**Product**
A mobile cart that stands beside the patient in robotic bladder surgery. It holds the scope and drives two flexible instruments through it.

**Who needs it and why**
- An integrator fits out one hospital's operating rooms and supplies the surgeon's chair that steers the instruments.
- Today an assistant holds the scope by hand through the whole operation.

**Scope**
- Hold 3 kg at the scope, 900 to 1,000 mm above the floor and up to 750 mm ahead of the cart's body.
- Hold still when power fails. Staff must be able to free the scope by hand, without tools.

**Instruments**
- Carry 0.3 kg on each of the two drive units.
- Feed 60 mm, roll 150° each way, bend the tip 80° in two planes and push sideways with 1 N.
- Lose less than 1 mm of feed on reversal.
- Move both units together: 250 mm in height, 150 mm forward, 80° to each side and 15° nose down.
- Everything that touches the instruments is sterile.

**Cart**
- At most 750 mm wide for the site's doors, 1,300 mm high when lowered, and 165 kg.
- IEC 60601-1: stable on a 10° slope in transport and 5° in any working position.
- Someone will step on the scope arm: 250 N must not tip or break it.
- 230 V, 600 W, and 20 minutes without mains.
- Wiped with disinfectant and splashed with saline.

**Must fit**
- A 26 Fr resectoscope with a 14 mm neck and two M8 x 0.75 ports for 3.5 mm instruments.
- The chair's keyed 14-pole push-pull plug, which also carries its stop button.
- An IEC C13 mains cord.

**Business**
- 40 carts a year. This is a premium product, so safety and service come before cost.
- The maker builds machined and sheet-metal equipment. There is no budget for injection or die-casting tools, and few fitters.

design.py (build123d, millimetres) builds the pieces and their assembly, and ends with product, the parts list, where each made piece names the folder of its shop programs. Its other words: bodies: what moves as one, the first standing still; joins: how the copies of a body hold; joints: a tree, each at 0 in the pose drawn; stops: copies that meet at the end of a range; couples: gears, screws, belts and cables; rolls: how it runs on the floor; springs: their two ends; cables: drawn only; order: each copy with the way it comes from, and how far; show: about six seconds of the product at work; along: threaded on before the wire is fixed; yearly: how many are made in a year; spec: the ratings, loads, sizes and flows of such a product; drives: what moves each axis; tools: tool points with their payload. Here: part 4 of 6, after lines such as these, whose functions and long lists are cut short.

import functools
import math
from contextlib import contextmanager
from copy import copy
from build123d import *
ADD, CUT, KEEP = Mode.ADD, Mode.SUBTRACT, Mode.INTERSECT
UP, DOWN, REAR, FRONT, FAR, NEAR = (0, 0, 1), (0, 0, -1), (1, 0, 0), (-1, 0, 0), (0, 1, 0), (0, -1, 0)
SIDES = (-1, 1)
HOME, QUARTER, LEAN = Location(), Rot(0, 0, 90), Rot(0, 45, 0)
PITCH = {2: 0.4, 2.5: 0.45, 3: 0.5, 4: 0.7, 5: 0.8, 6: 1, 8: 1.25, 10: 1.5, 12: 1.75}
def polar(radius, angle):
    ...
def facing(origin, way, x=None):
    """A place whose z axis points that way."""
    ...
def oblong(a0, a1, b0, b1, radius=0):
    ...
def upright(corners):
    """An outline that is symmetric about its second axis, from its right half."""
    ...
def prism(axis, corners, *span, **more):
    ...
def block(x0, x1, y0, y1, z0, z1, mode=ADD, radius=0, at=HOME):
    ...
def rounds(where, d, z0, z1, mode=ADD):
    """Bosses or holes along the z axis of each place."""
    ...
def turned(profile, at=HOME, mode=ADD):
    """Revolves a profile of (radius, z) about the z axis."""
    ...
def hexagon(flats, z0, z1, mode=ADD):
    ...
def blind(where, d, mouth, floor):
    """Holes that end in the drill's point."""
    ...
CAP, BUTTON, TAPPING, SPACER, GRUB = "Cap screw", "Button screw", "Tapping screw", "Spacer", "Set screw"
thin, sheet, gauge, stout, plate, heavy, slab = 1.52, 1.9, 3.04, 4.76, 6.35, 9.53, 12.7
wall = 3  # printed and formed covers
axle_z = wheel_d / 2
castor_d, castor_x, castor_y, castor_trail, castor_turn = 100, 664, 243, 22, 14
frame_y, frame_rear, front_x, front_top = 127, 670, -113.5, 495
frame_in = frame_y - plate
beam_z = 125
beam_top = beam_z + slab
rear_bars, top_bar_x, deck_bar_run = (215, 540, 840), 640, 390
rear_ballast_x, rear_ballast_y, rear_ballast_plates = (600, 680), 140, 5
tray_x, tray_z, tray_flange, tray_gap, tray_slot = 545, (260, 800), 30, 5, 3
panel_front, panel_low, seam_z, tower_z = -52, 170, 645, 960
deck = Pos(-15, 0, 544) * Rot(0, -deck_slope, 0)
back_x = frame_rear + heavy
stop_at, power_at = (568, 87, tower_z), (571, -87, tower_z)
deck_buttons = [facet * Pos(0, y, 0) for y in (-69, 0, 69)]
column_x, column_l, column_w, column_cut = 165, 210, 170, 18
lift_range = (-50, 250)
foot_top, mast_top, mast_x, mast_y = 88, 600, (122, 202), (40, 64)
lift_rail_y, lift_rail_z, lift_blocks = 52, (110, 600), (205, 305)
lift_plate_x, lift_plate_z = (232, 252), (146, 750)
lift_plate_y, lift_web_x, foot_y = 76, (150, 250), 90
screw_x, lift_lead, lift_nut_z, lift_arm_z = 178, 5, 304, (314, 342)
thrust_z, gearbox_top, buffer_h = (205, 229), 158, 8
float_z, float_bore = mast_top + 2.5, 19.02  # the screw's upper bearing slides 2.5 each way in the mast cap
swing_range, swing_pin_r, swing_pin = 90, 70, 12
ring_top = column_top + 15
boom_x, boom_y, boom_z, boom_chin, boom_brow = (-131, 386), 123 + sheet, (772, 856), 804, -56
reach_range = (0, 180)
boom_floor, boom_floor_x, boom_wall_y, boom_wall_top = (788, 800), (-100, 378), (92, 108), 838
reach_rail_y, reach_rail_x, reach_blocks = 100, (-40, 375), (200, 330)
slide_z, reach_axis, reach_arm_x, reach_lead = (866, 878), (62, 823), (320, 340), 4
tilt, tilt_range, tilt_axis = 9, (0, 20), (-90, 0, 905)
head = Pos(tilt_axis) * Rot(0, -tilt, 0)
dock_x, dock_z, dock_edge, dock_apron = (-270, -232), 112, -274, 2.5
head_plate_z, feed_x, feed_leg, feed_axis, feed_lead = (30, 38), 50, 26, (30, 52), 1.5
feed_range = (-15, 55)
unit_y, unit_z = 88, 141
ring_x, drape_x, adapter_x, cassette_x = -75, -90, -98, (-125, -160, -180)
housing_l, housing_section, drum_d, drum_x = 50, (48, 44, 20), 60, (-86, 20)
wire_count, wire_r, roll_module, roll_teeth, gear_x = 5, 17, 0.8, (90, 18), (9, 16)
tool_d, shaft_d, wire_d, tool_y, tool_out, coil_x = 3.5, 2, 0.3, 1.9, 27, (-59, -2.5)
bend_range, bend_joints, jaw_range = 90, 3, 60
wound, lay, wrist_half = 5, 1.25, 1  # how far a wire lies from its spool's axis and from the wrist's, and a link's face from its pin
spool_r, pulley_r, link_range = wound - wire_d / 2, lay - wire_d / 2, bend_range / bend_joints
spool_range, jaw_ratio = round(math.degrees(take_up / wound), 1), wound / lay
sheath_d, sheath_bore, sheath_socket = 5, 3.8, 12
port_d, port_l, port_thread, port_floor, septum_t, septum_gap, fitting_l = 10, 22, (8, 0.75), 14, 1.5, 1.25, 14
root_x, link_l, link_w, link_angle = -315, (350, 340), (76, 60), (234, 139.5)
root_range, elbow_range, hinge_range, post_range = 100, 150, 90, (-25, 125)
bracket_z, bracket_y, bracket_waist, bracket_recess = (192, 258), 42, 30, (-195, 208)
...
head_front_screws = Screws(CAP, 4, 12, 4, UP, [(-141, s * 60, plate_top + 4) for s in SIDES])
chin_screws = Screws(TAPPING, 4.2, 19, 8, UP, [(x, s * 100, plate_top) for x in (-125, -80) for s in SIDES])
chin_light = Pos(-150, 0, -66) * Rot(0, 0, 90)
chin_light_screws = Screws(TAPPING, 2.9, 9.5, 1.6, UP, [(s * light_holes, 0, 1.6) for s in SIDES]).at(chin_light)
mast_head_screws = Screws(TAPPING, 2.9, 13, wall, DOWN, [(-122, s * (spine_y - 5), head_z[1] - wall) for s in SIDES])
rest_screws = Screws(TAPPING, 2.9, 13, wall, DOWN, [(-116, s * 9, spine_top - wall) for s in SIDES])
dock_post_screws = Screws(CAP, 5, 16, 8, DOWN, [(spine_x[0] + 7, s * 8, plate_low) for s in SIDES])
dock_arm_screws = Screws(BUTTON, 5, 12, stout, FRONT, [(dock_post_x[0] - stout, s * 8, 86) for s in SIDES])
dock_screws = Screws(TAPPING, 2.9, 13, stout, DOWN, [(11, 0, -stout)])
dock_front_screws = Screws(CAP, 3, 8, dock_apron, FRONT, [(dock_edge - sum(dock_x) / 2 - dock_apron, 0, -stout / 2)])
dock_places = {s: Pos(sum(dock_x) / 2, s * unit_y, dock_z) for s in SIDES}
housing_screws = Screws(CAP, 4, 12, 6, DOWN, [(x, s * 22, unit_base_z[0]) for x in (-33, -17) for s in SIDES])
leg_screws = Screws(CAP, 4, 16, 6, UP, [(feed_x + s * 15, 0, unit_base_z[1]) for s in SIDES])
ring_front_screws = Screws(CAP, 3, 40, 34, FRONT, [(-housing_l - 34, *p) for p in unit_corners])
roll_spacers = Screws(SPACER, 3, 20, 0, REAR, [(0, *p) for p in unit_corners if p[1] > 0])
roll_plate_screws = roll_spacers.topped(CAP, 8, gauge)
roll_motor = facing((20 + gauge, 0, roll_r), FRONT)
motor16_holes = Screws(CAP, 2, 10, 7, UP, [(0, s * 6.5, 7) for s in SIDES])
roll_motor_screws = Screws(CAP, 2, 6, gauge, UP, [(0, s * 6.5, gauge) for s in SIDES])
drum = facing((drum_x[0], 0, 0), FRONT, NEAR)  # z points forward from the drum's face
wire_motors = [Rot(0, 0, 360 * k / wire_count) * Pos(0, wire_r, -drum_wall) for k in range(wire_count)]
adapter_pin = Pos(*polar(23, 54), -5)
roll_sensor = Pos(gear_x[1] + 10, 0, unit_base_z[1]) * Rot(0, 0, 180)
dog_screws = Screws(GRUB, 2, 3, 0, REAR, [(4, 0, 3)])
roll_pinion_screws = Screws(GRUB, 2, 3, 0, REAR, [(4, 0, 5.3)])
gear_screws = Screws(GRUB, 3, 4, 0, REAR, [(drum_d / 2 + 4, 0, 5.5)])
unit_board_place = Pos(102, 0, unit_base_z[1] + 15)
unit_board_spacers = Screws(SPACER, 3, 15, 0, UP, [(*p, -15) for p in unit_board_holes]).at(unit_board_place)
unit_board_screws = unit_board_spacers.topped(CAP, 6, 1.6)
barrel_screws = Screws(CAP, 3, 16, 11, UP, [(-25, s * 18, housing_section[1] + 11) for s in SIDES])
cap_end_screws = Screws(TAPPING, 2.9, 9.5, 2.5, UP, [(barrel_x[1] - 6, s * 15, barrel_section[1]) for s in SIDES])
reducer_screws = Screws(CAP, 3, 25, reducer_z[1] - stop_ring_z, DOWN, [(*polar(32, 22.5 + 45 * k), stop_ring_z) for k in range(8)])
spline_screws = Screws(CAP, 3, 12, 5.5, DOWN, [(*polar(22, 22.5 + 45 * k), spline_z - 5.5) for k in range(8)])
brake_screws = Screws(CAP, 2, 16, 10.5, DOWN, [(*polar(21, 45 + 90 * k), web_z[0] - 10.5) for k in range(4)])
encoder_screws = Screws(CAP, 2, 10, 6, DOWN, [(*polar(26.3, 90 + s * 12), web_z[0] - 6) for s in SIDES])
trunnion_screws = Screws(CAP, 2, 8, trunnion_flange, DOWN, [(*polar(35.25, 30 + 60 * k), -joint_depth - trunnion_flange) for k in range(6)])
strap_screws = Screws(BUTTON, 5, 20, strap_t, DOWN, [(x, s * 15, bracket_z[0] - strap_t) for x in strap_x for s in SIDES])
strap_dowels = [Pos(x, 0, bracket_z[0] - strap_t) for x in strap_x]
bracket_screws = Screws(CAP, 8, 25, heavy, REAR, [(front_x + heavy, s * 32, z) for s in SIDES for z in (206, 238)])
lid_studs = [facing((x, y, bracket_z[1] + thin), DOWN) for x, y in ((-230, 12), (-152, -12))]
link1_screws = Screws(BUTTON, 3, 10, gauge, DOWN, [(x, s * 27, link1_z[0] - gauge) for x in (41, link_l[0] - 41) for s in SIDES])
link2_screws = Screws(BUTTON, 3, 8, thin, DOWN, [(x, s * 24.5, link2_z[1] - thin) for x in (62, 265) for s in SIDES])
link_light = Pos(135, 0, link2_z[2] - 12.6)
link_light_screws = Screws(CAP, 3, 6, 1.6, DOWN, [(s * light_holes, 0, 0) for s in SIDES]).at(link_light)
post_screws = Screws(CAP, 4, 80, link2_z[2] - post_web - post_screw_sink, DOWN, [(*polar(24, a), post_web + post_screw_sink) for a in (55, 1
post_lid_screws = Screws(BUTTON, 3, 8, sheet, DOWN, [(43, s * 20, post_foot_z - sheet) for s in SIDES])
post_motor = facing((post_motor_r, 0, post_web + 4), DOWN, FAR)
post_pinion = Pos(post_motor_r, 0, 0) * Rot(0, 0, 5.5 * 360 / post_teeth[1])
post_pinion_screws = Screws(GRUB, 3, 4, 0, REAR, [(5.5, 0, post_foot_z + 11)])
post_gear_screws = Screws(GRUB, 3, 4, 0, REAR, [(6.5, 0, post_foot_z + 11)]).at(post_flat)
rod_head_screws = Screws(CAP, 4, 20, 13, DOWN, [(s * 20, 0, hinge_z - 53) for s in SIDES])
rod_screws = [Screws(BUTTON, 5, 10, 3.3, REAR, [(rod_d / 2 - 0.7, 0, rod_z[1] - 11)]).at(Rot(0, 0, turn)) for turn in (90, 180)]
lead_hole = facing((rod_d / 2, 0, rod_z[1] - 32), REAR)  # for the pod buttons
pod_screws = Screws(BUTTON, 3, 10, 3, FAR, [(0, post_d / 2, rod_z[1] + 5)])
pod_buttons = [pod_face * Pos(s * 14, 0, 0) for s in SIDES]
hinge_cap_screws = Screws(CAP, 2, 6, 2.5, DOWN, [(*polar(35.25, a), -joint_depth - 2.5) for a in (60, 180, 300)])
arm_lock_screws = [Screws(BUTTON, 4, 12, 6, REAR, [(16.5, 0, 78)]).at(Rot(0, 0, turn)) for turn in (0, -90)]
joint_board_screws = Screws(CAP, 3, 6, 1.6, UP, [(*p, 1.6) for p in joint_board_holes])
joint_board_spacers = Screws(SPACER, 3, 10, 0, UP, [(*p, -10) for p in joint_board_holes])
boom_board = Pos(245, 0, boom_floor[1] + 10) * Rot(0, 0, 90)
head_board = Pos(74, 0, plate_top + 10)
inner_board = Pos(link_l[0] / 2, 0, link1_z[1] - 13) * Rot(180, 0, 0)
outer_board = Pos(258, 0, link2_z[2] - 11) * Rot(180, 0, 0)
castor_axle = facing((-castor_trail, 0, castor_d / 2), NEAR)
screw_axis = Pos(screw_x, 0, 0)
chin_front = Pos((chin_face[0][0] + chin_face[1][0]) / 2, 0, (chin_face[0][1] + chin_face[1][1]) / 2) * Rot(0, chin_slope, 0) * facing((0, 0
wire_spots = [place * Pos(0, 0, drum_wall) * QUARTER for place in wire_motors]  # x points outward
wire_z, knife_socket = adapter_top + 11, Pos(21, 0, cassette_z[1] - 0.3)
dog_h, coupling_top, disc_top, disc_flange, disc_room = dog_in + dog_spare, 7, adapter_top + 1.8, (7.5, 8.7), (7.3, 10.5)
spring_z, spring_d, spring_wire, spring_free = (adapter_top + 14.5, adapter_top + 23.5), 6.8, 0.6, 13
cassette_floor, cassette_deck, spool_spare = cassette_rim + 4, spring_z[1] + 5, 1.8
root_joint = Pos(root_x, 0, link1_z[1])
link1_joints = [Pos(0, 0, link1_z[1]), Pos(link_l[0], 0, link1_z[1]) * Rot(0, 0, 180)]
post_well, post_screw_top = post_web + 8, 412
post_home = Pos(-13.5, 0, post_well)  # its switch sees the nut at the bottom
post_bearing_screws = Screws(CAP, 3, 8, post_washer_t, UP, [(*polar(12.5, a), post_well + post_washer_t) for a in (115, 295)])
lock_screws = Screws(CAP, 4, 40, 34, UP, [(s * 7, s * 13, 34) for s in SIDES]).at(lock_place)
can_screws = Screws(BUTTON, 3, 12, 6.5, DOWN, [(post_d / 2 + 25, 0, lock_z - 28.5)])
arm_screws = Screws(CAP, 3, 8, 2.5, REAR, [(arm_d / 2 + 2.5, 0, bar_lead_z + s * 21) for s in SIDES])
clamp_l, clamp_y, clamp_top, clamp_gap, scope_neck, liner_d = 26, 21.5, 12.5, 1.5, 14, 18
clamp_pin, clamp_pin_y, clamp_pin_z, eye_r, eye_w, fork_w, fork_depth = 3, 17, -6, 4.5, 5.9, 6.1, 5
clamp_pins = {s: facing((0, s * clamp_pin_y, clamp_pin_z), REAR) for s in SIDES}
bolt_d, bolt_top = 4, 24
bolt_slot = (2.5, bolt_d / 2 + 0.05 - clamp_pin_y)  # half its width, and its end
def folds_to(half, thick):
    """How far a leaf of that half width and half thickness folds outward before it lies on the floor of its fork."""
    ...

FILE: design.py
def make_clamp_cap():
    with BuildPart() as piece:
        prism("x", upright([(clamp_y, clamp_gap), (clamp_y, clamp_top, 1)]), -clamp_l / 2, clamp_l / 2)
        prism("x", oblong(clamp_pin_y - eye_r, clamp_y, clamp_pin_z - eye_r, clamp_top - 2, eye_r), -eye_w / 2, eye_w / 2)
        rounds(AXIAL, liner_d, -clamp_l, clamp_l, CUT)
        half, end = bolt_slot
        block(-half, half, -clamp_y - 5, end, 0, clamp_top, CUT, half)
        rounds(clamp_pins[1], clamp_pin + 0.1, -eye_w, eye_w, CUT)
    return piece.part


def make_clamp_liner():
    """Two of them insulate the scope from the earthed arm: 2 mm of wall, and 6 mm of creepage over lips and flanges. Its mouth flares, so that the cap swings clear."""
    half, lip, r, flare = clamp_l / 2 + 0.1, liner_d / 2 + 3, scope_neck / 2, math.radians(25)
    with BuildPart() as piece:
        rounds(AXIAL, liner_d, -half, half)
        block(-half, half, 0.2 - lip, lip - 0.2, 0, clamp_gap)
        for s in SIDES:
            rounds(AXIAL, 2 * lip, s * half, s * (half + 2))
        block(-clamp_l, clamp_l, -lip, lip, -lip, 0.5, CUT)
        prism("x", [(-r / math.cos(flare), 0), (r / math.cos(flare), 0), (0, r / math.sin(flare), r)], -clamp_l, clamp_l, CUT)
    return piece.part


def make_swing_bolt():
    with BuildPart() as piece:
        rounds(AXIAL, 2 * eye_r, -eye_w / 2, eye_w / 2)
        rounds(HOME, bolt_d, 0, bolt_top - clamp_pin_z)
        rounds(AXIAL, clamp_pin + 0.1, -eye_w, eye_w, CUT)
    return piece.part


def make_thumb_nut():
    with BuildPart() as piece:
        turned([(bolt_d / 2, 0), (4, 0), (4, 5.2), (8, 5.2), (8, 9.2), (bolt_d / 2, 9.2)])
    return piece.part


scope_tip, light_post = -214, Pos(34, 0, 0) * Rot(0, 5, 0)
ports = {s: facing((22, 0, 0), (0.8, s * 0.6, 0)) for s in SIDES}


def make_resectoscope():
    with BuildPart() as piece:
        turned([(0, scope_tip), (4.35, scope_tip), (4.35, -47), (14, -47, 2), (14, -39, 2), (10, -39), (10, -18), (7, -16), (7, 46), (9, 50), (10, 72), (10, 80), (0, 80)], AXIAL)  # 26 Fr sheath
        for s in SIDES:
            turned([(0, s * 5), (4, s * 5), (4, s * 18), (7, s * 18), (7, s * 30), (3, s * 30), (3, s * 42), (0, s * 42)], Pos(-31, 0, 0))  # stopcocks
            rounds(ports[s], port_d, 0, port_l)
        rounds(light_post, 9, 0, 24)
        rounds([Pos(0, s * tool_y, 0) * AXIAL for s in SIDES], tool_d + 0.1, scope_tip, 0, CUT)  # working channels
        turned([(0, 0), (3.8, 0), (5.5, 12), (5.5, 26), (0, 26)], AXIAL, CUT)  # room for a tip to turn beside the other shaft
        for at in ports.values():
            turned([(0, 0), (2.7, 0), (2.7, port_floor - 3), (2, port_floor - 1), (2, port_floor), (port_thread[0] / 2, port_floor), (port_thread[0] / 2, port_l), (0, port_l)], at, CUT)
    return piece.part


def make_port_fitting():
    """The sheath is bonded into it. Screwed home in the scope's port, it takes the feed's reaction and squeezes the septum"""
    r, nose, top = port_thread[0] / 2, port_floor + septum_gap, port_l + fitting_l
    with BuildPart() as piece:
        turned([(sheath_bore / 2, nose), (r - 0.5, nose), (r, nose + 0.5), (r, port_l - 1.3), (r - 0.6, port_l - 1.3), (r - 0.6, port_l), (port_d / 2, port_l), (port_d / 2, top - 0.5), (port_d / 2 - 0.5, top), (sheath_bore / 2, top)])
        rounds(HOME, sheath_d + 0.1, top - sheath_socket, top, CUT)
    return piece.part


def make_septum():
    """It seals the port and wipes the instrument's shaft."""
    return tube(tool_d - 0.3, 7, port_floor, port_floor + septum_t)


def make_light_source():
    with BuildPart() as piece:
        turned([(4.5, 16), (7, 16), (12, 30), (12, 72), (11.5, 73), (12.5, 74), (12.5, 146, 3), (0, 146), (0, 24), (4.5, 24)], light_post)
    return piece.part


def make_camera_head():
    with BuildPart() as piece:
        turned([(10, 72), (20, 72, 3), (20, 92, 3), (15, 92), (15, 108), (16.5, 108), (16.5, 120), (14, 120), (14, 126), (17, 128), (16, 176, 6), (8, 178), (6, 198), (0, 198), (0, 80), (10, 80)], AXIAL)
        turned([(0, -18), (4.5, -18), (4.5, -28, 1.5), (0, -28)], Pos(82, 0, 0))  # the coupler's knob
        prism("y", oblong(130, 152, 10, 21, 3), -7, 7)  # keys
    return piece.part


# ---------------------------------------------------------------- instrument tips; x runs toward the tip

# The wrist is a snake of six pinned joints that cross in turn; three of them make each bend. Every strand has its own olive hole through
# each link, and leaves it along the olive's curve: four wires on the axes, and between them two backbones and two sheaths or leads.
wrist_pitch, wrist_pin, wrist_pin_l, wrist_ball, wrist_gap, wrist_slot, tongue_w = 3.5, 0.8, 1.5, 1.7, 0.85, 0.92, 0.78
disc_z, olive_r = (wrist_half, wrist_pitch - wrist_half), 2.8
olives = {45 * k: (1.15, 0.66, 0.06) if k % 2 else (lay, 0.58, 0.19) for k in range(8)}  # by angle: radius, mouth, and how far the flanks lean in
tip_turn, waist_end, rope_hole, sleeve_d, lead_d = 45, 3.8, 0.4, 0.5, 0.5
jaw_z, jaw_l, jaw_w, jaw_h, jaw_tip, jaw_hub, jaw_groove, jaw_pin_l, nipple_turn = 6.7, 7, sheet, 1.4, 0.9, 2.9, 0.8, 3.4, -45
jaw_window, jaw_ears, jaw_teeth = (jaw_z - 2.05, jaw_z + 2.45), jaw_z + 3, (4.1, 5.2, 6.3)
ceramic_d, ceramic_z, ceramic_boss, socket_z, ring_z, knife_z, knife_d, knife_head = 1.1, (4.7, 10.2), 1.8, (4, 6.5), (7.5, 9.2), (5.8, 12.2), 0.5, (1.2, 0.3)
ALONG_TOOL = facing((0, 0, 0), REAR, UP)  # a wrist piece's z lies along the tool, and its x along the first pin
tools = {s: Pos(scope_tip - tool_out, s * tool_y, 0) * Rot(0, 0, 180) for s in SIDES}
wrist_joints = [Pos(k * wrist_pitch, 0, 0) * Rot(90 * (k % 2), 0, 0) for k in range(2 * bend_joints)]
tool_tip = wrist_joints[-1] * Rot(tip_turn, 0, 0)


def wrist_bodies(side):
    return [f"{side} tool", *(f"{side} {way} {k + 1}" for k in range(bend_joints) for way in ("bend", "nod"))]


def make_shaft_coil():
    """The last stretch of the instrument's flexible shaft; the rest is among the cables."""
    return tube(tool_d - 0.4, tool_d, *coil_x)


def wrist_disc(at):
    low, high = disc_z
    rounds(at, tool_d, low, high)
    for angle, (r, mouth, lean) in olives.items():
        turned([(0, low), (mouth / 2, low), (mouth / 2 - lean, wrist_pitch / 2, olive_r), (mouth / 2, high), (0, high)], at * Pos(*polar(r, angle)), CUT)


def wrist_fork(at):
    """A ball-ended fork, whose pin lies along the place's x axis."""
    r = wrist_ball / 2
    turned([(0, -wrist_half), (r, -wrist_half), (r, r, r - 0.05), (0, r)], at)
    block(-wrist_gap / 2, wrist_gap / 2, -tool_d, tool_d, -wrist_slot, r, CUT, at=at)
    rounds(at * AXIAL, wrist_pin, -tool_d, tool_d, CUT)


def wrist_tongue(at):
    r = wrist_ball / 2
    turned([(0, -r), (r, -r, r - 0.05), (r, wrist_half), (0, wrist_half)], at)
    for s in SIDES:
        block(s * tongue_w / 2, s * tool_d, -tool_d, tool_d, -r, wrist_half, CUT, at=at)
    rounds(at * AXIAL, wrist_pin + 0.05, -tool_d, tool_d, CUT)
    wrist_disc(at)


def make_wrist_base():
    with BuildPart() as piece:
        wrist_disc(Pos(0, 0, -wrist_pitch))
        wrist_fork(HOME)
    return piece.part


def make_wrist_link():
    with BuildPart() as piece:
        wrist_tongue(HOME)
        wrist_fork(Pos(0, 0, wrist_pitch) * QUARTER)
    return piece.part


def make_jaw_base():
    """The last link and the fixed jaw in one. The four wires end in crimps in its waist, and the jaw's sheaths seat on the wall beyond."""
    r, half, tip = tool_d / 2, jaw_w / 2 + 0.05, jaw_z + jaw_l
    with BuildPart() as piece:
        wrist_tongue(Rot(0, 0, -tip_turn))
        turned([(0, disc_z[1]), (wrist_ball / 2, disc_z[1]), (wrist_ball / 2, waist_end), (r, waist_end), (r, jaw_ears), (1.2, tip, 0.6), (0, tip)])
        prism("y", oblong(-half, half, *jaw_window, 0.8), -r, r, CUT)
        block(-half, half, -r, 0, jaw_z, tip, CUT)
        block(-r, r, -r, 0, jaw_ears, tip, CUT)
        for x in jaw_teeth:
            block(-r, r, 0, 0.2, jaw_z + x - 0.4, jaw_z + x + 0.4, CUT)
        rounds([Pos(0, s * lay) for s in SIDES], rope_hole, waist_end, jaw_z, CUT)
        rounds(Pos(0, 0, jaw_z) * AXIAL, wrist_pin, -tool_d, tool_d, CUT)
    return piece.part


def jaw_blank():
    half = jaw_w / 2
    with BuildPart() as piece:
        rounds(HOME, jaw_hub, -half, half)
        prism("z", [(0, 0), (jaw_l, 0), (jaw_l, jaw_tip, 0.2), (3.5, jaw_h), (0, jaw_h)], -half, half)
        fillet(piece.edges().filter_by(Axis.Z).sort_by_distance((jaw_hub / 2, 0, 0))[0], 0.4)
        rounds([Pos(x, -0.2) for x in jaw_teeth], 0.9, -jaw_w, jaw_w, CUT)
        block(lay - 0.4, jaw_hub, -0.4, 0.4, -jaw_w, jaw_w, CUT, 0.39, Rot(0, 0, nipple_turn))
    return piece.part


def make_jaw():
    """Its wire lies in the groove round its hub, with a barrel nipple in the notch. At the peak pull its root bears 240 MPa."""
    r = pulley_r + jaw_groove / 2
    with BuildPart() as piece:
        add(jaw_blank())
        Torus(r, jaw_groove / 2, mode=CUT)
        prism("z", [(-0.1, r), (r, r, r - 0.05), (r, 0), (r + 0.1, 0), (r + 0.1, jaw_hub), (-0.1, jaw_hub)], -0.39, 0.39, CUT)
        rounds(facing((r, 0, 0), FAR), jaw_groove + 0.05, -jaw_hub, jaw_hub, CUT)
        rounds(HOME, wrist_pin + 0.1, -jaw_w, jaw_w, CUT)
    return piece.part


def make_knife_holder():
    """The last link, behind which the four wires end in crimps. It carries the ceramic tube that parts the knife's two poles from each other and from the wrist."""
    low, high = socket_z
    with BuildPart() as piece:
        wrist_tongue(Rot(0, 0, -tip_turn))
        rounds(HOME, ceramic_boss, disc_z[1], high)
        blind([HOME], ceramic_d + 0.05, high, low)
        rounds(facing((0, 0, low + 0.35), NEAR), 0.65, 0, tool_d, CUT)  # the knife's lead
    return piece.part


def make_knife_insulator():
    return tube(knife_d + 0.1, ceramic_d, *ceramic_z)


def make_return_ring():
    """The knife's other pole."""
    return tube(ceramic_d + 0.1, ceramic_d + 0.9, *ring_z)


def make_knife():
    """A T-shaped electrode: it cuts by current, not by an edge."""
    (low, high), (across, thick) = knife_z, knife_head
    with BuildPart() as piece:
        rounds(HOME, knife_d, low, high)
        rounds(HOME, across, high - thick, high)
    return piece.part


# ---------------------------------------------------------------- standard parts

CAP_HEADS = {2: (3.8, 1.5), 3: (5.5, 2.5), 4: (7, 3), 5: (8.5, 4), 6: (10, 5), 8: (13, 6), 10: (16, 8)}  # ISO 4762: head, key
BUTTON_HEADS = {3: (5.7, 1.65, 2), 4: (7.6, 2.2, 2.5), 5: (9.5, 2.75, 3)}  # ISO 7380: head, height, key
PAN_HEADS = {2.9: (5.5, 2.4), 4.2: (8, 3.4)}
LOCK_NUTS = {3: (5.5, 2.4, 5.2, 4), 5: (8, 4.7, 7.5, 6.2), 12: (18, 10.8, 16.9, 14.4)}  # ISO 7040: flats, their height, collar, whole height
SPACER_FLATS = {3: 5.5, 4: 7, 5: 8}
BEARINGS = {"626": (6, 10.2, 19, 6), "688": (8, 10.6, 16, 5), "6800": (10, 12.9, 19, 5), "7001": (12, 17.1, 28, 8), "6702": (15, 16.8, 21, 4), "6812": (60, 66, 78, 10)}  # bore, shoulder, outside, width


def fastener(kind, d, length):
    r = d / 2
    with BuildPart() as piece:
        if kind == CAP:
            turned([(0, -length), (r, -length), (r, 0), (CAP_HEADS[d][0] / 2, 0), (CAP_HEADS[d][0] / 2, d), (0, d)])
            hexagon(CAP_HEADS[d][1], 0.45 * d, d, CUT)
        elif kind == BUTTON:
            head_d, high, key = BUTTON_HEADS[d]
            turned([(0, -length), (r, -length), (r, 0), (head_d / 2, 0), (head_d / 2, 0.15 * high), (0.45 * head_d, 0.4 * high), (0.65 * key, high), (0, high)])
            hexagon(key, 0.4 * high, high, CUT)
        elif kind == TAPPING:
            head_d, high = PAN_HEADS[d]
            turned([(0, -length), (0.2 * r, -length), (r, 0.8 * d - length), (r, 0), (head_d / 2, 0), (head_d / 2, 0.55 * high), (0.33 * head_d, high), (0, high)])
        elif kind == GRUB:
            rounds(HOME, d, -length, 0)
            hexagon(r, -0.4 * length, 0, CUT)
        else:
            hexagon(SPACER_FLATS[d], 0, length)
            rounds(HOME, d, -d - 1, 0)
            rounds(HOME, d, length - spacer_thread(d, length), length, CUT)
    return piece.part


def spacer_thread(d, length):
    return min(2.4 * d, length - 2)


def tube(bore, d, z0, z1):
    with BuildPart() as piece:
        turned(oblong(bore / 2, d / 2, z0, z1))
    return piece.part


def ball_row(r, wide):
    return [(r, wide / 2 - 0.5), (r - 0.5, wide / 2), (r, wide / 2 + 0.5)]


def inner_ring(name):
    bore, shoulder, _, wide = BEARINGS[name]
    with BuildPart() as piece:
        turned([(bore / 2, 0), (shoulder / 2, 0), *ball_row(shoulder / 2, wide), (shoulder / 2, wide), (bore / 2, wide)])
    return piece.part


def outer_ring(name):
    _, shoulder, d, wide = BEARINGS[name]
    face = shoulder / 2 + 0.55 * (d - shoulder) / 2
    with BuildPart() as piece:
        turned([(face, 0), (d / 2, 0), (d / 2, wide), (face, wide), (face, wide - 0.3), (shoulder / 2 + 0.02, wide - 0.3), *ball_row(shoulder / 2 + 0.02, wide)[::-1], (shoulder / 2 + 0.02, 0.3), (face, 0.3)])
    return piece.part


def dowel(d, length):
    return tube(0, d, 0, length)


def make_buffer():
    with BuildPart() as piece:
        turned([(0, 0), (0, -buffer_h), (6.3, -buffer_h), (7.5, 0)])
    return piece.part


def lock_nut(d):
    flats, high, collar, whole = LOCK_NUTS[d]
    with BuildPart() as piece:
        hexagon(flats, 0, high)
        rounds(HOME, collar, high, whole)
        rounds(HOME, d, 0, whole, CUT)
    return piece.part


def make_clinch_nut():
    with BuildPart() as piece:
        turned([(2, -0.9), (2.7, -0.9), (2.7, 0), (3.95, 0), (3.95, 2), (2, 2)])
    return piece.part


def make_drum_seal():
    with BuildPart() as piece:
        Torus(33.4, 1)  # squeezed by 12%
    return piece.part


# ---------------------------------------------------------------- the order of assembly, with each copy's place and body

places, bodies, joins, fasteners, named = {}, {"frame": []}, [], {}, {}
order = []
frames, benches = [HOME], [order]


@contextmanager
def frame(place):
    """What is put inside it is placed in this frame."""
    frames.append(frames[-1] * place)
    yield
    frames.pop()


def direction(way):
    return [round(v, 5) for v in ((frames[-1] * Pos(way)).position - frames[-1].position).normalized()]


def spot(point):
    return [round(v, 3) for v in (frames[-1] * Pos(point)).position]


def step(names, way=None, travel=0):
    """The way in is a direction and a length, or a list of moves from the place outward."""
    if isinstance(way, list):
        entry = {"path": [[round(a - b, 3) for a, b in zip(spot(move), spot((0, 0, 0)))] for move in way]}
    else:
        entry = {"from": direction(way), "travel": travel} if way else {}
    benches[-1].append({"put": list(names), **entry})


@contextmanager
def group(name, way, travel=0):
    """What is put inside it is built aside, and then goes in as one."""
    benches.append([])
    yield
    steps = benches.pop()
    benches[-1].append({"group": name, "steps": steps})
    step(["@" + name], way, travel)


def fit(piece, body, at=HOME):
    places.setdefault(piece, []).append(frames[-1] * at)
    name = f"{piece}-{len(places[piece])}"
    bodies.setdefault(body, []).append(name)
    return name


def put(piece, body, way=None, travel=0, at=HOME, **join):
    """Puts one copy, or one at each of several places; join says how it is joined to which copy."""
    names = [fit(piece, body, place) for place in (at if isinstance(at, list) else [at])]
    step(names, way, travel)
    joins.extend([name, other, kind] for kind, other in join.items() for name in names)
    return names if isinstance(at, list) else names[0]


def unit(way, travel, *parts):
    """The parts of one bought unit, each as (piece, body, place)."""
    names = [fit(*part) for part in parts]
    step(names, way, travel)
    return names


def screw(screws, body, path=None):
    fasteners[screws.name] = screws
    way = (screws.places[0] * Pos(UP)).position - screws.places[0].position
    return put(screws.name, body, path or way, (screws.d if screws.kind == SPACER else screws.length) + 4, screws.places)


def uncover(covered, runners, shift):
    """Those of the last screws that lie under a rail's blocks go in after the others, with the blocks pushed aside."""
    last = benches[-1][-1]
    last["put"] = [name for name in last["put"] if name not in covered]
    benches[-1].append({**last, "put": covered, "aside": {name: shift for name in runners}})


def add_joint_board(body, at, on_spacers=False):
    with frame(at):
        if on_spacers:
            screw(joint_board_spacers, body)
        put("Joint board", body, UP, 40)
        screw(joint_board_screws, body)


def plugs(screws, body, on):
    way = (screws.places[0] * Pos(UP)).position - screws.places[0].position
    put("Screw plug", body, way, 10, screws.places, glue=on)


def bearing(name, outer, inner, at, way, travel, housing=None):
    """Without a housing to be pressed into, its outer ring floats."""
    names = unit(way, travel, (f"Bearing {name} outer", outer, at), (f"Bearing {name} inner", inner, at))
    if housing:
        joins.append([names[0], housing, "press"])
    return names[1]


def push_fit(piece, nut, body, at, panel, path=None):
    with frame(at):
        put(piece, body, UP, 60 if "Stop" in piece else 30)
        put(nut, body, path or DOWN, 50 if "Stop" in piece else 24, Pos(0, 0, -panel))


joints, stops, couples, drives, springs = [], [], [], [], []


def joint(name, kind, on, at, axis, span=None, **more):
    joints.append({"name": name, "type": kind, "on": on, "moves": name, "at": spot(at), "axis": direction(axis), **({"range": list(span)} if span else {}), **more})


def ends(name, span, low, high):
    stops.extend({"joint": name, "at": at, "between": pair} for at, pair in zip(span, (low, high)))


def drive(name, motor, rated, peak, speed, brake=False):
    drives.append({"joint": name, "by": motor[:2], "rated": rated, "peak": peak, "speed": speed, "brake": brake})


def screw_drive(rotor, slide, on, at, axis, lead, pair):
    joint(rotor, "hinge", on, at, axis)
    couples.append({"follows": rotor, "drive": slide, "ratio": 360 / lead, "between": pair, "unit": True})


def fill_housing(housing, fixed, name):
    """The wave generator's bearings and the encoder head of a braked joint."""
    for z in joint_bearings:
        bearing("6702", fixed, f"{name} rotor", Pos(0, 0, z), DOWN, 30, housing)
    put("Joint encoder head", fixed, DOWN, 35)
    screw(encoder_screws, fixed)


def add_reducer(carrier, body, housing_body, name, turn, harness=True):
    """The reducer on its carrier; turn is the housing's angle to the carrier."""
    if harness:
        put("Cable guide", body, DOWN, 10, glue=carrier)
    reducer = unit(DOWN, 50, ("Wave generator", f"{name} rotor", Rot(0, 0, turn)), ("Flexspline", body, HOME), ("Circular spline", housing_body, Rot(0, 0, turn)))
    ring = put("Stop ring", body, DOWN, 35)
    screw(reducer_screws, body)
    put("Joint encoder ring", body, DOWN, 35, glue=ring)
    return reducer


def close_joint(housing_body, name):
    """The housing is screwed to its reducer, and takes the brake."""
    screw(spline_screws, housing_body)
    put("Retaining ring", f"{name} rotor", DOWN, 25, snap=f"Wave generator-{len(places['Wave generator'])}")
    brake = unit(DOWN, 25, ("Joint brake", housing_body, HOME), ("Joint brake disc", f"{name} rotor", HOME))
    screw(brake_screws, housing_body)
    return brake


def braked_joint(name, on, housing_body, at, axis, span, reducer, brake, housing, **more):
    lug = reducer[1].replace("Flexspline", "Stop ring")
    joint(name, "hinge", on, at, axis, span, holds_by=brake, **more)
    joint(f"{name} rotor", "hinge", housing_body, at, axis, holds_by=brake)
    couples.append({"follows": f"{name} rotor", "drive": name, "ratio": -reducer_ratio if housing_body == on else reducer_ratio, "between": reducer[:2], "unit": True})
    ends(name, span, [lug, housing], [lug, housing])


def build_chassis():
    base = put("Base plate", "frame")
    front = put("Front plate", "frame", UP, 20, weld=base)
    sides = named["sides"] = [put("Side frame", "frame", UP, 20, Pos(0, y, 0), weld=base) for y in (-frame_y - frame_in, 0)]
    members = [front, put("Castor beam", "frame", DOWN, 20)]
    members += [put("Cross bar", "frame", UP, 20, at) for at in (deck * Pos(0, 0, -sheet - wall), deck * Pos(deck_bar_run, 0, -sheet), Pos(top_bar_x, 0, tower_z - sheet))]
    members += put("Cross bar", "frame", REAR, 20, [facing((back_x, 0, z), REAR, UP) for z in rear_bars[::2]])
    joins.extend([member, side, "weld"] for member in members for side in sides)  # TIG fillets
    put("Dowel 6x20", "frame", UP, 25, foot_dowels, press=base)
    for s, side in zip(SIDES, ("near", "far")):
        with frame(facing((0, s * frame_y, axle_z), (0, s, 0))):
            wheel = unit(UP, 20, ("Wheel", f"{side} wheel", HOME), ("Wheel core", "frame", HOME))[0]
            put("Axle", "frame", UP, 60)
            put("Wheel disc", f"{side} wheel", UP, 25, snap=wheel)
        screw(axle_screws[s], "frame", [(0, -s * 70, 0), (0, 0, -60)])
        joint(f"{side} wheel", "hinge", "frame", (0, s * frame_y, axle_z), FAR)
        with frame(Pos(castor_x, s * castor_y, 0) * Rot(0, 0, castor_turn)):
            twin = [castor_axle, castor_axle * Rot(180, 0, 0)]
            parts = unit(DOWN, 40, ("Castor stem", "frame", HOME), ("Castor body", f"{side} castor", HOME), *((piece, f"{side} castor wheel", at) for piece in ("Castor wheel", "Castor cap") for at in twin))
            put("Castor nut", "frame", UP, 20, Pos(0, 0, beam_top))
            joint(f"{side} castor", "hinge", "frame", (0, 0, beam_z), UP)
            joint(f"{side} castor wheel", "hinge", f"{side} castor", castor_axle.position, FAR)
        named[side] = [wheel, *parts[2:4]]
    under_bar = [(0, 0, 20), (-230, 0, 0), (0, 0, 700)]
    put("Earth lug", "frame", FAR, 20, earth_screws.places[0] * Pos(0, 0, -1))
    screw(earth_screws, "frame")
    for z in (-slab, 0):
        put("Ballast plate", "frame", under_bar, at=Pos(0, 0, z))
    screw(ballast_screws, "frame")
    put("Battery", "frame", under_bar)
    screw(battery_screws, "frame")
    for k in range(rear_ballast_plates):
        put("Rear ballast plate", "frame", DOWN, 20, Pos(0, 0, -k * slab))
    screw(rear_ballast_screws, "frame")

def build_lift():
    with group("lift", [(0, 0, 15), (15, 0, 0), (0, 0, 900)]):
        foot = put("Mast foot", "frame")
        motor = unit(UP, 20, ("Lift motor", "frame", HOME), ("Lift motor shaft", "lift screw", screw_axis))
        screw(gearbox_screws, "frame")
        put("Lift coupling", "lift screw", UP, 30, screw_axis)
        low_stop = put("Buffer", "frame", UP, 12, facing((sum(lift_plate_x) / 2, 0, foot_top), DOWN), glue=foot)
        masts = []
        for s, piece in zip(SIDES, ("Near mast", "Far mast")):
            with group(piece.lower(), UP, 20):
                masts.append(put(piece, "frame"))
                put("Dowel 6x20", "frame", DOWN, 25, mast_dowels[s], press=masts[-1])
        screw(mast_screws, "frame")
        with group("thrust bearing", UP, 420):
            housing = put("Thrust block", "frame")
            rings = [bearing("7001", "frame", "lift screw", Pos(screw_x, 0, thrust_z[1] - z), UP, 20, housing) for z in (16, 8)]
            put("Retainer", "frame", UP, 10)
            screw(retainer_screws, "frame")
            with group("lift screw", UP, 60):
                pair = unit(None, 0, ("Lift screw", "lift screw", screw_axis), ("Lift nut", "lift", screw_axis))
                rings.append(bearing("6800", "frame", "lift screw", Pos(screw_x, 0, float_z), UP, 10))
            put("Lift locknut", "lift screw", DOWN, 35, screw_axis)
        for s, mast, at in zip(SIDES, masts, cap_dowels):
            put("Dowel 6x20", "frame", (0, s, 0), 35, thrust_dowels[s], press=mast)
            screw(thrust_screws[s], "frame")
            put("Dowel 6x20", "frame", UP, 25, at, press=mast)
        screw(coupling_screws.at(screw_axis), "lift screw")
        lift_arm = put("Lift arm", "lift", UP, 300)
        screw(lift_nut_screws.at(screw_axis), "lift")
        for s, blocks in zip(SIDES, (lift_block_places[:2], lift_block_places[2:])):
            unit(REAR, 20, ("Lift rail", "frame", facing((mast_x[1], s * lift_rail_y, 0), REAR, UP)), *(("Lift block", "lift", at) for at in blocks))
            screw(lift_rail_screws[s], "frame")
        with group("mast cap", UP, 20):
            cap = put("Mast cap", "frame")
            high_stop = put("Buffer", "frame", DOWN, 12, Pos(screw_x + 38, 0, mast_top), glue=cap)
        screw(cap_screws, "frame")
        joins.extend([ring, pair[0], "press"] for ring in rings)
        for at in limit_places:
            put("Limit switch", "frame", NEAR, 10, at)
            screw(sensor_holes.at(at), "frame")
        lift_plate = put("Lift plate", "lift", REAR, 20)
        for screws in (*(lift_block_holes.at(at) for at in lift_block_places), lift_arm_screws):
            screw(screws, "lift")
        for s in SIDES:
            put("Lift web", "lift", (0, s, 0), 10, Pos(0, (s - 1) * (lift_plate_y + gauge / 2), 0))
            screw(lift_web_screws[s], "lift")
    screw(foot_screws, "frame", [(0, 0, 700)])
    joint("lift", "slide", "frame", (lift_plate_x[0], 0, sum(lift_blocks) / 2), UP, lift_range)
    ends("lift", lift_range, [lift_plate, low_stop], [lift_arm, high_stop])
    screw_drive("lift screw", "lift", "frame", (screw_x, 0, thrust_z[1]), UP, lift_lead, pair)
    drive("lift", motor, 1500, 3000, 25, True)


def clinch_nuts(screws, holder, which=slice(None)):
    spots = [at * facing((0, 0, -screws.grip), DOWN) for at in screws.places[which]]
    put("Clinch nut", "frame", (spots[0] * Pos(UP)).position - spots[0].position, 6, spots, press=holder)


def build_electrics():
    for k, at in enumerate(cleat_places):
        with group(f"tray cleat {k + 1}", NEAR, 20):
            cleat = put("Tray cleat", "frame", at=at)
            clinch_nuts(cleat_screws.at(at), cleat)
            clinch_nuts(tray_screws[1], cleat, slice(k, k + 1))
    screw(tray_screws[1], "frame")
    with group("tray", [(0, tray_gap / 2, 0), (0, 0, 720)]):
        tray = put("Tray", "frame")
        clinch_nuts(tray_screws[-1], tray)
        put("Standoff", "frame", FRONT, 12, [power_place * Pos(*p, -10) for p in power_holes], press=tray)
        for piece, screws in (("Power supply", supply_screws), ("Computer", computer_screws), ("Safety relay", relay_screws)):
            put(piece, "frame", REAR, 20)
            screw(screws, "frame")
        put("Power board", "frame", REAR, 20, power_place)
        screw(power_screws, "frame")
    for screws in (tray_screws[-1], *(cleat_screws.at(at) for at in cleat_places)):
        screw(screws, "frame")


def build_deck():
    with group("deck nose", UP, 60):
        put("Deck nose", "frame")
        for piece, at in zip(("Push button", "Grey button", "Push button"), deck_buttons):
            push_fit(piece, "Button nut", "frame", at, wall + 1)
    with group("deck", UP, 500):
        top = put("Deck", "frame")
        put("Plinth", "frame", UP, 20, LEAN.inverse())
        screw(plinth_screws, "frame")
        put("Collar", "frame", UP, 20)
        screw(collar_screws, "frame")
        put("Stop guard", "frame", UP, 20, Pos(stop_at))
        push_fit("Stop button", "Stop nut", "frame", Pos(stop_at), sheet)
        push_fit("Push button", "Button nut", "frame", Pos(power_at), sheet)
    for screws in (deck_screws, deck_rear_screws, tower_screws):
        screw(screws, "frame")
        plugs(screws, "frame", top)


def build_column():
    with group("column", UP, 480):
        top = put("Column top", "lift")
        pin = put("Dowel 12x45", "lift", UP, 25, column * Pos(swing_pin_r, 0, lift_plate_z[1]), press=top)
        with frame(column):
            unit(UP, 20, ("Swing outer ring", "lift", HOME), ("Swing inner ring", "swing", HOME))
            screw(ring_screws, "lift")
            brake = unit(DOWN, 20, ("Swing brake", "lift", HOME), ("Swing brake hub", "swing", HOME))
            put("Encoder ring", "swing", DOWN, 10, Pos(0, 0, swing_brake_z - 4), glue=brake[1])
            screw(swing_brake_screws, "lift")
            put("Encoder head", "lift", DOWN, 10, swing_sensor)
            screw(sensor_holes.at(swing_sensor), "lift")
            put("Spindle", "swing", UP, 80)
            screw(swing_hub_screws, "swing", [(-column_l / 2, 0, 0)])
        for s in SIDES:
            put("Sleeve", "lift", (0, s, 0), 100, column * Rot(0, 0, 90 - 90 * s) * column.inverse())
            screw(sleeve_screws[s], "lift")
        for e in SIDES:
            put("Seam strip", "lift", DOWN, 360, column * Rot(0, 0, 90 - 90 * e) * column.inverse())
            screw(seam_screws[e], "lift")
    screw(top_screws, "lift")
    for e in SIDES:
        screw(low_seam_screws[e], "lift")
    return pin, brake


def build_boom(pin, brake):
    with group("boom", UP, 40):
        floor = put("Boom floor", "swing")
        for s in SIDES:
            put("Boom wall", "swing", UP, 20, Pos(0, (s - 1) * reach_rail_y, 0))
            screw(wall_screws[s], "swing")
        with group("reach drive", UP, 80):
            *motor, nut = unit(None, 0, ("Reach motor", "swing", reach_place), ("Reach screw", "reach screw", reach_place), ("Reach nut", "reach", facing((reach_arm_x[0], *reach_axis), REAR)))
            stand = put("Reach motor stand", "swing", [(5, 0, 0), (0, 0, 50)])
            screw(reach_motor_holes.at(reach_place), "swing")
            reach_arm = put("Reach arm", "reach", REAR, 40)
            tail = put("Reach tail stand", "swing", REAR, 20)
            joins.append([bearing("688", "swing", "reach screw", facing((reach_arm_x[1] + 5, *reach_axis), REAR), REAR, 10, tail), motor[1], "press"])
        for screws in reach_stand_screws:
            screw(screws, "swing")
        for s, blocks in zip(SIDES, (reach_block_places[:2], reach_block_places[2:])):
            _, *runners = unit(UP, 20, ("Reach rail", "swing", Pos(0, s * reach_rail_y, boom_wall_top)), *(("Reach block", "reach", at) for at in blocks))
            names = screw(reach_rail_screws[s], "swing")
            uncover([name for name, x in zip(names, reach_rail_holes) if any(abs(x - middle) < 34 for middle in reach_blocks)], runners, [-reach_rail_holes.step, 0, 0])
            screw(boom_spacers[s], "swing")
            put("Light board", "swing", (0, s, 0), 10, boom_lights[s])
            screw(light_screws.at(boom_lights[s]), "swing")
        for spacers in (boom_deck_spacers, hatch_spacers):
            screw(spacers, "swing")
        add_joint_board("swing", boom_board, True)
        for piece, screws, way in (("Boom nose", boom_nose_screws, FRONT), ("Boom tail", boom_tail_screws, REAR)):
            put(piece, "swing", way, 60)
            screw(screws, "swing")
    with frame(column):
        screw(swing_screws, "swing")
        screw(spindle_screws, "swing")
    for piece, screws, way in (("Boom deck", boom_deck_screws, UP), ("Boom hatch", hatch_screws, [(0, 0, 5), (-10, 0, 0), (0, 0, 60)])):
        put(piece, "swing", way, 40)
        screw(screws, "swing")
    for s, side in zip(SIDES, ("Near", "Far")):
        cover = put(f"{side} boom cover", "swing", (0, s, 0), 130)
        screw(boom_screws[s], "swing")
        plugs(boom_screws[s], "swing", cover)
        put("Boom light", "swing", (0, s, 0), 10, Pos(0, (s - 1) * (boom_y + 1.5), 0), glue=cover)
    slide = put("Slide", "reach", UP, 20)
    for s, at in zip(SIDES, lid_pins):
        put("Dowel 3x10", "reach", (0, s, 0), 12, at, press=slide)
    for screws in (*(reach_block_holes.at(at) for at in reach_block_places), reach_arm_screws):
        screw(screws, "reach")
    joint("swing", "hinge", "lift", (column_x, 0, ring_top), UP, (-swing_range, swing_range), holds_by=brake)
    ends("swing", (-swing_range, swing_range), [floor, pin], [floor, pin])
    joint("reach", "slide", "swing", (sum(reach_blocks) / 2, 0, slide_z[0]), FRONT, reach_range)
    ends("reach", reach_range, [reach_arm, tail], [nut, stand])
    screw_drive("reach screw", "reach", "swing", reach_place.position, REAR, reach_lead, [motor[1], nut])
    drive("reach", motor, 200, 400, 25, True)


def build_head():
    with group("tilt joint", UP, 60):
        with frame(tilt_joint):
            housing = put("Tilt housing", "reach")
            fill_housing(housing, "reach", "tilt")
            with frame(Rot(0, 0, -tilt)), group("tilt lug", UP, 50):
                lug = put("Tilt lug", "tilt")
                with frame(Rot(0, 0, 180)):
                    reducer = add_reducer(lug, "tilt", "reach", "tilt", tilt - 180, harness=False)
            brake = close_joint("reach", "tilt")
    screw(tail_screws, "reach")
    put("Front lid", "reach", UP, 50)
    for screws in front_lid_screws.values():
        screw(screws, "reach")
    put("Rear lid", "swing", UP, 50, LEAN.inverse())
    screw(rear_lid_screws, "swing")
    span = (tilt_range[0] - tilt, tilt_range[1] - tilt)
    braked_joint("tilt", "reach", "reach", tilt_axis, NEAR, span, reducer, brake, housing)
    with frame(head):
        with group("head plate", UP, 40):
            head_plate = put("Head plate", "tilt")
            for s, side in zip(SIDES, ("near", "far")):
                feed, at = f"{side} feed", feed_places[s]
                unit(UP, 20, ("Feed rail", "tilt", Pos(0, s * unit_y, plate_top)), ("Feed block", feed, at))
                screw(feed_rail_screws[s], "tilt")
                stop = put("Dowel 6x20", "tilt", UP, 15, feed_stops[s], press=head_plate)
                put("Home switch", "tilt", UP, 10, home_places[s])
                screw(sensor_holes.at(home_places[s]), "tilt")
                with group(feed, UP, 30):
                    with frame(feed_stands[s]):
                        stand = put("Feed stand", "tilt")
                        motor = unit(FRONT, 120, ("Feed motor", "tilt", feed_motor_place), ("Feed screw", f"{side} feed screw", feed_motor_place))
                        screw(motor22_holes.at(feed_motor_place), "tilt")
                    nut = put("Feed nut", feed, REAR, 110, facing((feed_x - feed_leg, s * (unit_y - feed_axis[0]), feed_axis[1]), REAR))
                    leg = put("Feed leg", feed, REAR, 80, at)
                screw(feed_stand_screws.at(feed_stands[s]), "tilt")
                screw(feed_block_holes.at(at), feed)
                joint(feed, "slide", "tilt", at.position, REAR, feed_range)
                ends(feed, feed_range, [nut, stand], [leg, stop])
                screw_drive(f"{side} feed screw", feed, "tilt", (feed_stands[s] * feed_motor_place).position, REAR, feed_lead, [motor[1], nut])
                drive(feed, motor, 60, 150, 30)  # its self-locking screw holds it
                screw(cheek_spacers[s], "tilt")
            screw(top_spacers, "tilt")
            put("Dock post", "tilt", UP, 10)
            screw(dock_post_screws, "tilt")
            add_joint_board("tilt", head_board, True)
        screw(lug_screws, "tilt")
        with group("chin", (-1, 0, -0.2), 260):
            chin = put("Chin", "tilt")
            put("Light board", "tilt", UP, 50, chin_light)
            screw(chin_light_screws, "tilt")
            put("Chin light", "tilt", FRONT, 10, chin_front, glue=chin)
        screw(chin_screws, "tilt")
        put("Head front", "tilt", FRONT, 60)
        screw(head_front_screws, "tilt")
        for s, piece in zip(SIDES, ("Near head cheek", "Far head cheek")):
            put(piece, "tilt", (0, s, 0), 160)
            screw(cheek_screws[s], "tilt")
        with group("head top", UP, 60):
            top = put("Head top", "tilt")
            with group("spine head", UP, 20):
                post_head = put("Spine head", "tilt")
                put("Cassette rest", "tilt", UP, 20)
                screw(rest_screws, "tilt")
                put("Status display", "tilt", FRONT, 10, glue=post_head)
            screw(mast_head_screws, "tilt")
        screw(head_top_screws, "tilt")
        put("Status light", "tilt", UP, 10, glue=put("Spine", "tilt", UP, 20, snap=top))


def build_unit(side):
    """A tool bends fully only when the other one, which lies beside it in the scope, is drawn back."""
    feed, roll, other = f"{side} feed", f"{side} roll", "far" if side == "near" else "near"
    front = facing((-housing_l, 0, 0), FRONT)
    with group(f"{side} unit", UP, 160):
        housing = put("Unit housing", feed)
        put("Unit base", feed, DOWN, 10)
        screw(housing_screws, feed)
        rings = [bearing("6812", feed, roll, AXIAL * Pos(0, 0, z), way, 15, housing) for z, way in ((-housing_l, FRONT), (-10, REAR))]
        with frame(drum), group(f"{side} drum", UP, 120):
            shell = put("Drum", roll)
            put("Dowel 3x10", roll, UP, 12, adapter_pin, press=shell)
            for k, at in enumerate(wire_motors):
                wire = f"{side} wire {k + 1}"
                motor = unit(DOWN, 120, ("Gear motor", roll, at), ("Gear motor shaft", wire, at * QUARTER))
                screw(motor16_holes.at(at), roll)
                named[wire] = put("Coupling", wire, UP, 15, wire_spots[k])
                screw(dog_screws.at(wire_spots[k]), wire)
                joint(wire, "hinge", roll, wire_spots[k].position, UP, (-spool_range, spool_range) if k < 4 else (0, jaw_range / jaw_ratio), after={f"{other} feed": feed_range[1]})
                drive(wire, motor, 0.2, 0.4, 360)
        joins.extend([ring, shell, "glue"] for ring in rings)
        with frame(AXIAL):
            gear = put("Ring gear", roll, UP, 30)
            screw(gear_screws, roll)
            put("Roll encoder ring", roll, UP, 10, glue=shell)
        put("Roll encoder head", feed, REAR, 15, roll_sensor)
        screw(sensor_holes.at(roll_sensor), feed)
        screw(roll_spacers, feed)
    screw(leg_screws, feed)
    screw(unit_board_spacers, feed)
    put("Servo board", feed, UP, 20, unit_board_place)
    screw(unit_board_screws, feed)
    with group(f"{side} roll motor", UP, 40), frame(roll_motor * Rot(0, 0, 90)):
        put("Roll plate", feed, at=(roll_motor * Rot(0, 0, 90)).inverse())
        motor = unit(DOWN, 20, ("Gear motor", feed, HOME), ("Gear motor shaft", f"{side} pinion", HOME))
        screw(roll_motor_screws, feed)
        small = put("Roll pinion", f"{side} pinion", UP, 12)
        screw(roll_pinion_screws, f"{side} pinion")
    screw(roll_plate_screws, feed)
    put("Barrel", feed, FRONT, 210)
    screw(barrel_screws, feed)
    put("End cap", feed, REAR, 90)
    screw(cap_end_screws, feed)
    with group(f"{side} front ring", FRONT, 60):
        ring = put("Front ring", feed, at=front)
        for s in SIDES:
            put("Release button", feed, (0, s, 0), 8, facing((-housing_l - 13, s * 52, 0), (0, s, 0)), glue=ring)
    put("Drum seal", feed, FRONT, 35, facing((ring_x + 1.3, 0, 0), FRONT))
    put("Drape ring", feed, FRONT, 35, front)
    screw(ring_front_screws, feed)
    with frame(drum):
        put("Drape collar", feed, UP, 20)
        with group(f"{side} adapter", UP, 20):
            adapter = put("Adapter", roll)
            for k, at in enumerate(wire_spots):
                disc, wire = f"{side} disc {k + 1}", f"{side} wire {k + 1}"
                named[disc] = put("Drive disc", disc, DOWN, 25, at)
                joint(disc, "hinge", roll, (at * Pos(0, 0, disc_room[1])).position, UP)
                couples.append({"follows": disc, "drive": wire, "ratio": 1, "between": [named[disc], named[wire]]})
            put("Adapter base", roll, DOWN, 20, glue=adapter)
        joins.append([adapter, shell, "snap"])
        with group(f"{side} cassette", UP, 35):
            cassette = put("Cassette" if side == "near" else "Knife cassette", roll)
            put("Shaft tube", roll, UP, 15, glue=cassette)
            put("Fairlead", roll, DOWN, 30, glue=cassette)
            if side == "far":
                put("Knife socket", roll, UP, 12, knife_socket, glue=cassette)
            for k, at in enumerate(wire_spots):
                spool, disc = f"{side} spool {k + 1}", f"{side} disc {k + 1}"
                low, high = (at * Pos(0, 0, z) for z in spring_z)
                springs.append({"copy": put("Spool spring", roll, DOWN, 30, low), "from": [roll, spot(high.position)], "to": [spool, spot(low.position)]})
                joint(spool, "hinge", roll, (at * Pos(0, 0, cassette_deck)).position, UP)
                couples.append({"follows": spool, "drive": disc, "ratio": 1, "between": [put("Spool", spool, DOWN, 30, at), named[disc]]})
            put("Cassette base", roll, DOWN, 10, glue=cassette)
        joins.append([cassette, adapter, "snap"])
    joint(roll, "hinge", feed, (0, 0, 0), REAR, (-180, 180))
    joint(f"{side} pinion", "hinge", feed, roll_motor.position, REAR)
    couples.append({"follows": f"{side} pinion", "drive": roll, "ratio": -roll_teeth[0] / roll_teeth[1], "between": [small, gear]})
    drive(roll, motor, 0.95, 1.9, 180)  # the seal takes 0.4 N m of it


def build_docks():
    with group("docks", FRONT, 80):
        put("Dock arm", "tilt")
        for s in SIDES:
            dock = put("Dock", "tilt", UP, 10, dock_places[s])
            for screws in (dock_front_screws, dock_screws):
                screw(screws.at(dock_places[s]), "tilt")
            put("Sheath end", "tilt", UP, 20, dock_places[s] * facing((0, 0, unit_z - dock_z), REAR, (0, s, 0)), snap=dock)
    screw(dock_arm_screws, "tilt")


def build_holder():
    root, body = "holder root", "holder elbow"
    turns = (link_angle[0], link_angle[1] - link_angle[0] - 180)
    with group("holder bracket", FRONT, 40):
        bracket = put("Bracket", "frame")
        put("Dowel 8x20", "frame", DOWN, 15, strap_dowels, press=bracket)
        with frame(root_joint):
            root_reducer = add_reducer(bracket, "frame", root, root, turns[0])
    screw(bracket_screws, "frame")
    with group("bracket lid", UP, 20):
        put("Lid stud", "frame", UP, 20, lid_studs, press=put("Bracket lid", "frame"))
    put("Lid nut", "frame", DOWN, 60, [at * Pos(0, 0, bracket_z[1] + thin - link1_z[1] - 1) for at in lid_studs])
    with frame(link1):
        with group("inner link", DOWN, 50):
            inner = put("Inner link", root)
            for at, name in zip(link1_joints, (root, body)):
                with frame(at):
                    fill_housing(inner, root, name)
            add_joint_board(root, inner_board)
        with frame(link1_joints[0]):
            root_brake = close_joint(root, root)
            put("Trunnion", root, DOWN, 10)
            screw(trunnion_screws, root)
    with group("bracket strap", DOWN, 20):
        put("Trunnion bush", "frame", UP, 12, Pos(root_x, 0, bracket_z[0]), press=put("Bracket strap", "frame"))
    screw(strap_screws, "frame")
    with frame(link2), group("outer link", UP, 60):
        outer = put("Outer link", body)
        put("Link light", body, UP, 6, Pos(link_light.position.X, 0, link2_z[2] - 2), glue=outer)
        put("Light board", body, DOWN, 30, link_light)
        screw(link_light_screws, body)
        add_joint_board(body, outer_board)
        put("Outer link lid", body, DOWN, 25)
        screw(link2_screws, body)
        with frame(Pos(0, 0, link1_z[1])):
            elbow_reducer = add_reducer(outer, body, root, body, -turns[1])
    with frame(link1):
        with frame(link1_joints[1]):
            elbow_brake = close_joint(root, body)
        put("Inner link lid", root, DOWN, 10)
        screw(link1_screws, root)
    straight = (link_angle[0] - 180, link_angle[1] - link_angle[0])
    spans = [(-limit - now, limit - now) for limit, now in zip((root_range, elbow_range), straight)]
    braked_joint(root, "frame", root, root_joint.position, UP, spans[0], root_reducer, root_brake, inner)
    braked_joint(body, root, root, (link2 * Pos(0, 0, link1_z[1])).position, UP, spans[1], elbow_reducer, elbow_brake, inner,
                 after={root: -straight[0], "lift": lift_range[1]})  # it folds fully only clear of the cart and the head

def build_post():
    body, rod_body = "holder elbow", "holder post"
    with frame(post):
        with group("post foot", DOWN, 190):
            foot = put("Post foot", body)
            ring = bearing("626", body, "post screw", Pos(0, 0, post_well - 6), UP, 50, foot)
            put("Post washer", body, UP, 50, post_bearing_screws.places)
            screw(post_bearing_screws, body, [(0, 0, 50)])
            motor = unit(UP, 70, ("Post motor", body, post_motor), ("Post motor shaft", "post pinion", post_pinion * facing((0, 0, post_motor.position.Z), DOWN)))
            screw(motor22_holes.at(post_motor), body)
            small = put("Post pinion", "post pinion", DOWN, 15, post_pinion)
            screw(post_pinion_screws.at(post_pinion), "post pinion")
            put("Home switch", body, UP, 50, post_home)
            screw(sensor_holes.at(post_home), body, [(0, 0, 50)])
            put("Conduit", body, UP, 70, glue=put("Conduit foot", body, UP, 70, glue=foot))
            pair = unit(UP, 220, ("Post screw", "post screw", HOME), ("Post nut", rod_body, HOME))
            joins.append([ring, pair[0], "press"])
            gear = put("Post gear", "post screw", DOWN, 30)
            screw(post_gear_screws, "post screw")
        with group("post tube", UP, 130):
            post_tube = put("Post tube", body)
            put("Lead duct", body, DOWN, 110, glue=post_tube)
            put("Post bush", body, UP, 80, press=post_tube)
        screw(post_screws, body)
        put("Post lid", body, DOWN, 10)
        screw(post_lid_screws, body)
        rod = put("Rod", rod_body, UP, 190, glue=pair[1])
        put("Lead grommet", rod_body, REAR, 10, lead_hole, press=rod)
        put("Cord grip", rod_body, UP, 60, press=rod)
        lock = put("Rod lock", body, REAR, 20)
        screw(lock_screws, body)
        put("Lock can", body, REAR, 80)
        screw(can_screws, body)
        joint(rod_body, "slide", body, (0, 0, lock_z), UP, post_range)
        ends(rod_body, post_range, [rod, lock], [rod, lock])
        screw_drive("post screw", rod_body, body, (0, 0, post_well), UP, post_lead, pair)
        joint("post pinion", "hinge", body, post_motor.position, UP)
        couples.append({"follows": "post pinion", "drive": "post screw", "ratio": -post_teeth[0] / post_teeth[1], "between": [small, gear]})
        drive(rod_body, motor, 200, 400, 15, True)
    with group("hinge", UP, 60):
        with frame(hinge):
            housing = put("Hinge housing", rod_body)
            fill_housing(housing, rod_body, "holder hinge")
        with frame(knuckle), group("knuckle", UP, 50):
            carrier = put("Knuckle", "holder hinge")
            put("Arm spigot", "holder hinge", REAR, 25, knuckle.inverse() * arm, press=carrier)
            reducer = add_reducer(carrier, "holder hinge", rod_body, "holder hinge", -180 - arm_lean)
        with frame(hinge):
            brake = close_joint(rod_body, "holder hinge")
            put("Hinge cap", rod_body, DOWN, 10)
            screw(hinge_cap_screws, rod_body)
            braked_joint("holder hinge", rod_body, rod_body, (0, 0, 0), UP, (-hinge_range - arm_lean, hinge_range - arm_lean), reducer, brake, housing)
        with frame(rod_top):
            put("Rod head", rod_body, DOWN, 10)
            screw(rod_head_screws, rod_body)
            with group("pod", DOWN, 40):
                put("Pod", rod_body)
                for at in pod_buttons:
                    push_fit("Pod button", "Pod nut", rod_body, at, 2.5, [(0, 0, -20), (0, -32, -51)])
            screw(pod_screws, rod_body)
    with frame(post):
        for screws in rod_screws:
            screw(screws, rod_body)
    with frame(arm):
        put("Upper arm", "holder hinge", UP, 50)
        put("Release bar", "holder hinge", REAR, 10)
        screw(arm_screws, "holder hinge")
        for screws in arm_lock_screws:
            screw(screws, "holder hinge")
        ball = unit(UP, 30, ("Ball socket", "holder hinge", HOME), ("Ball stud", "holder wrist", arm.inverse() * wrist))
    joint("holder wrist", "ball", "holder hinge", wrist.position, UP, holds_by=ball, range={"tilt": [-25, 25], "lean": [-25, 25], "turn": [-90, 90]})


def build_scope():
    body = "holder wrist"
    with frame(scope):
        saddle = put("Clamp saddle", body, UP, 15)
        bed = put("Clamp liner", body, UP, 20, Rot(180, 0, 0), glue=saddle)
        bolt = put("Swing bolt", "clamp bolt", UP, 15, Pos(clamp_pins[-1].position))
        put("Dowel 3x24", body, REAR, 30, clamp_pins[-1] * Pos(0, 0, -12), press=saddle)
        resectoscope = put("Resectoscope", body, UP, 60, clamp=bed)
        with group("clamp cap", UP, 30):
            cap = put("Clamp cap", "clamp cap")
            pad = put("Clamp liner", "clamp cap", DOWN, 20, glue=cap)
        put("Dowel 3x24", body, FRONT, 30, clamp_pins[1] * Pos(0, 0, -12), press=saddle)
        nut = put("Thumb nut", "clamp nut", UP, 15, Pos(0, -clamp_pin_y, clamp_top))
        spans, loose = [(0, folds_to(0, bolt_d / 2)), (0, folds_to(eye_w / 2, eye_r))], {"clamp nut": 720}
        joint("clamp bolt", "hinge", body, clamp_pins[-1].position, REAR, spans[0], holds_by=[nut, cap], after=loose)
        joint("clamp nut", "screw", "clamp bolt", (0, -clamp_pin_y, clamp_top), UP, (0, round(360 * (bolt_top - clamp_top) / PITCH[bolt_d])), pitch=PITCH[bolt_d], comes_out=True)
        joint("clamp cap", "hinge", body, clamp_pins[1].position, FRONT, spans[1], holds_by=[nut, cap], after={**loose, "clamp bolt": spans[0][1]})
        ends("clamp bolt", spans[0], [bolt, cap], [bolt, saddle])
        ends("clamp cap", spans[1], [pad, resectoscope], [cap, saddle])
        put("Light source", body, (light_post * Pos(UP)).position - light_post.position, 15, press=resectoscope)  # screwed on by its own collar
        put("Camera head", body, REAR, 15, press=resectoscope)  # held by its own spring coupler
        for s, side in zip(SIDES, ("near", "far")):
            with frame(ports[s]):
                put("Septum", body, UP, 12)
                put("Port fitting", body, UP, 10)
            with frame(tools[s]), group(f"{side} tool", REAR, 40):  # pushed in through dock, sheath and port
                build_tool(side)


def build_tool(side):
    """Its shaft brings it feed and roll. Each bend has two spools that turn oppositely (1 and 3, 2 and 4); only the first is coupled."""
    chain, tip_piece = wrist_bodies(side), "Jaw base" if side == "near" else "Knife holder"
    holder = put("Wrist base", chain[0], at=ALONG_TOOL)
    put("Shaft coil", chain[0], FRONT, 10, ALONG_TOOL, weld=holder)
    joint(chain[0], "turn-slide", "holder wrist", (coil_x[0], 0, 0), FRONT, feed_range)
    couples.extend({"follows": f"{chain[0]}.{way}", "drive": f"{side} {axis}", "ratio": 1, "cable": True} for way, axis in (("slide", "feed"), ("turn", "roll")))
    for k, (on, name, at) in enumerate(zip(chain, chain[1:], wrist_joints)):
        link = put(tip_piece, name, REAR, 5, tool_tip * ALONG_TOOL) if name == chain[-1] else put("Wrist link", name, REAR, 5, at * ALONG_TOOL)
        with frame(at):
            put("Wrist pin", on, UP, 5, Pos(0, 0, -wrist_pin_l / 2), weld=holder)
            joint(name, "hinge", on, (0, 0, 0), UP, (-link_range, link_range))
        couples.append({"follows": name, "drive": f"{side} spool {k % 2 + 1}", "ratio": link_range / spool_range, "cable": True})
        holder = link
    with frame(tool_tip):
        if side == "far":  # all set in ceramic cement
            ceramic = put("Knife insulator", chain[-1], REAR, 5, ALONG_TOOL, glue=holder)
            for pole in ("Return ring", "Knife"):
                put(pole, chain[-1], REAR, 6, ALONG_TOOL, glue=ceramic)
        else:
            jaw = put("Jaw", "jaw", FAR, 5, Pos(jaw_z, 0, 0))
            put("Jaw pin", chain[-1], UP, 5, Pos(jaw_z, 0, -jaw_pin_l / 2), weld=holder)
            joint("jaw", "hinge", chain[-1], (jaw_z, 0, 0), UP, (0, jaw_range))
            stops.append({"joint": "jaw", "at": 0, "between": [jaw, holder]})
            couples.append({"follows": "jaw", "drive": f"{side} spool 5", "ratio": jaw_ratio, "cable": True})
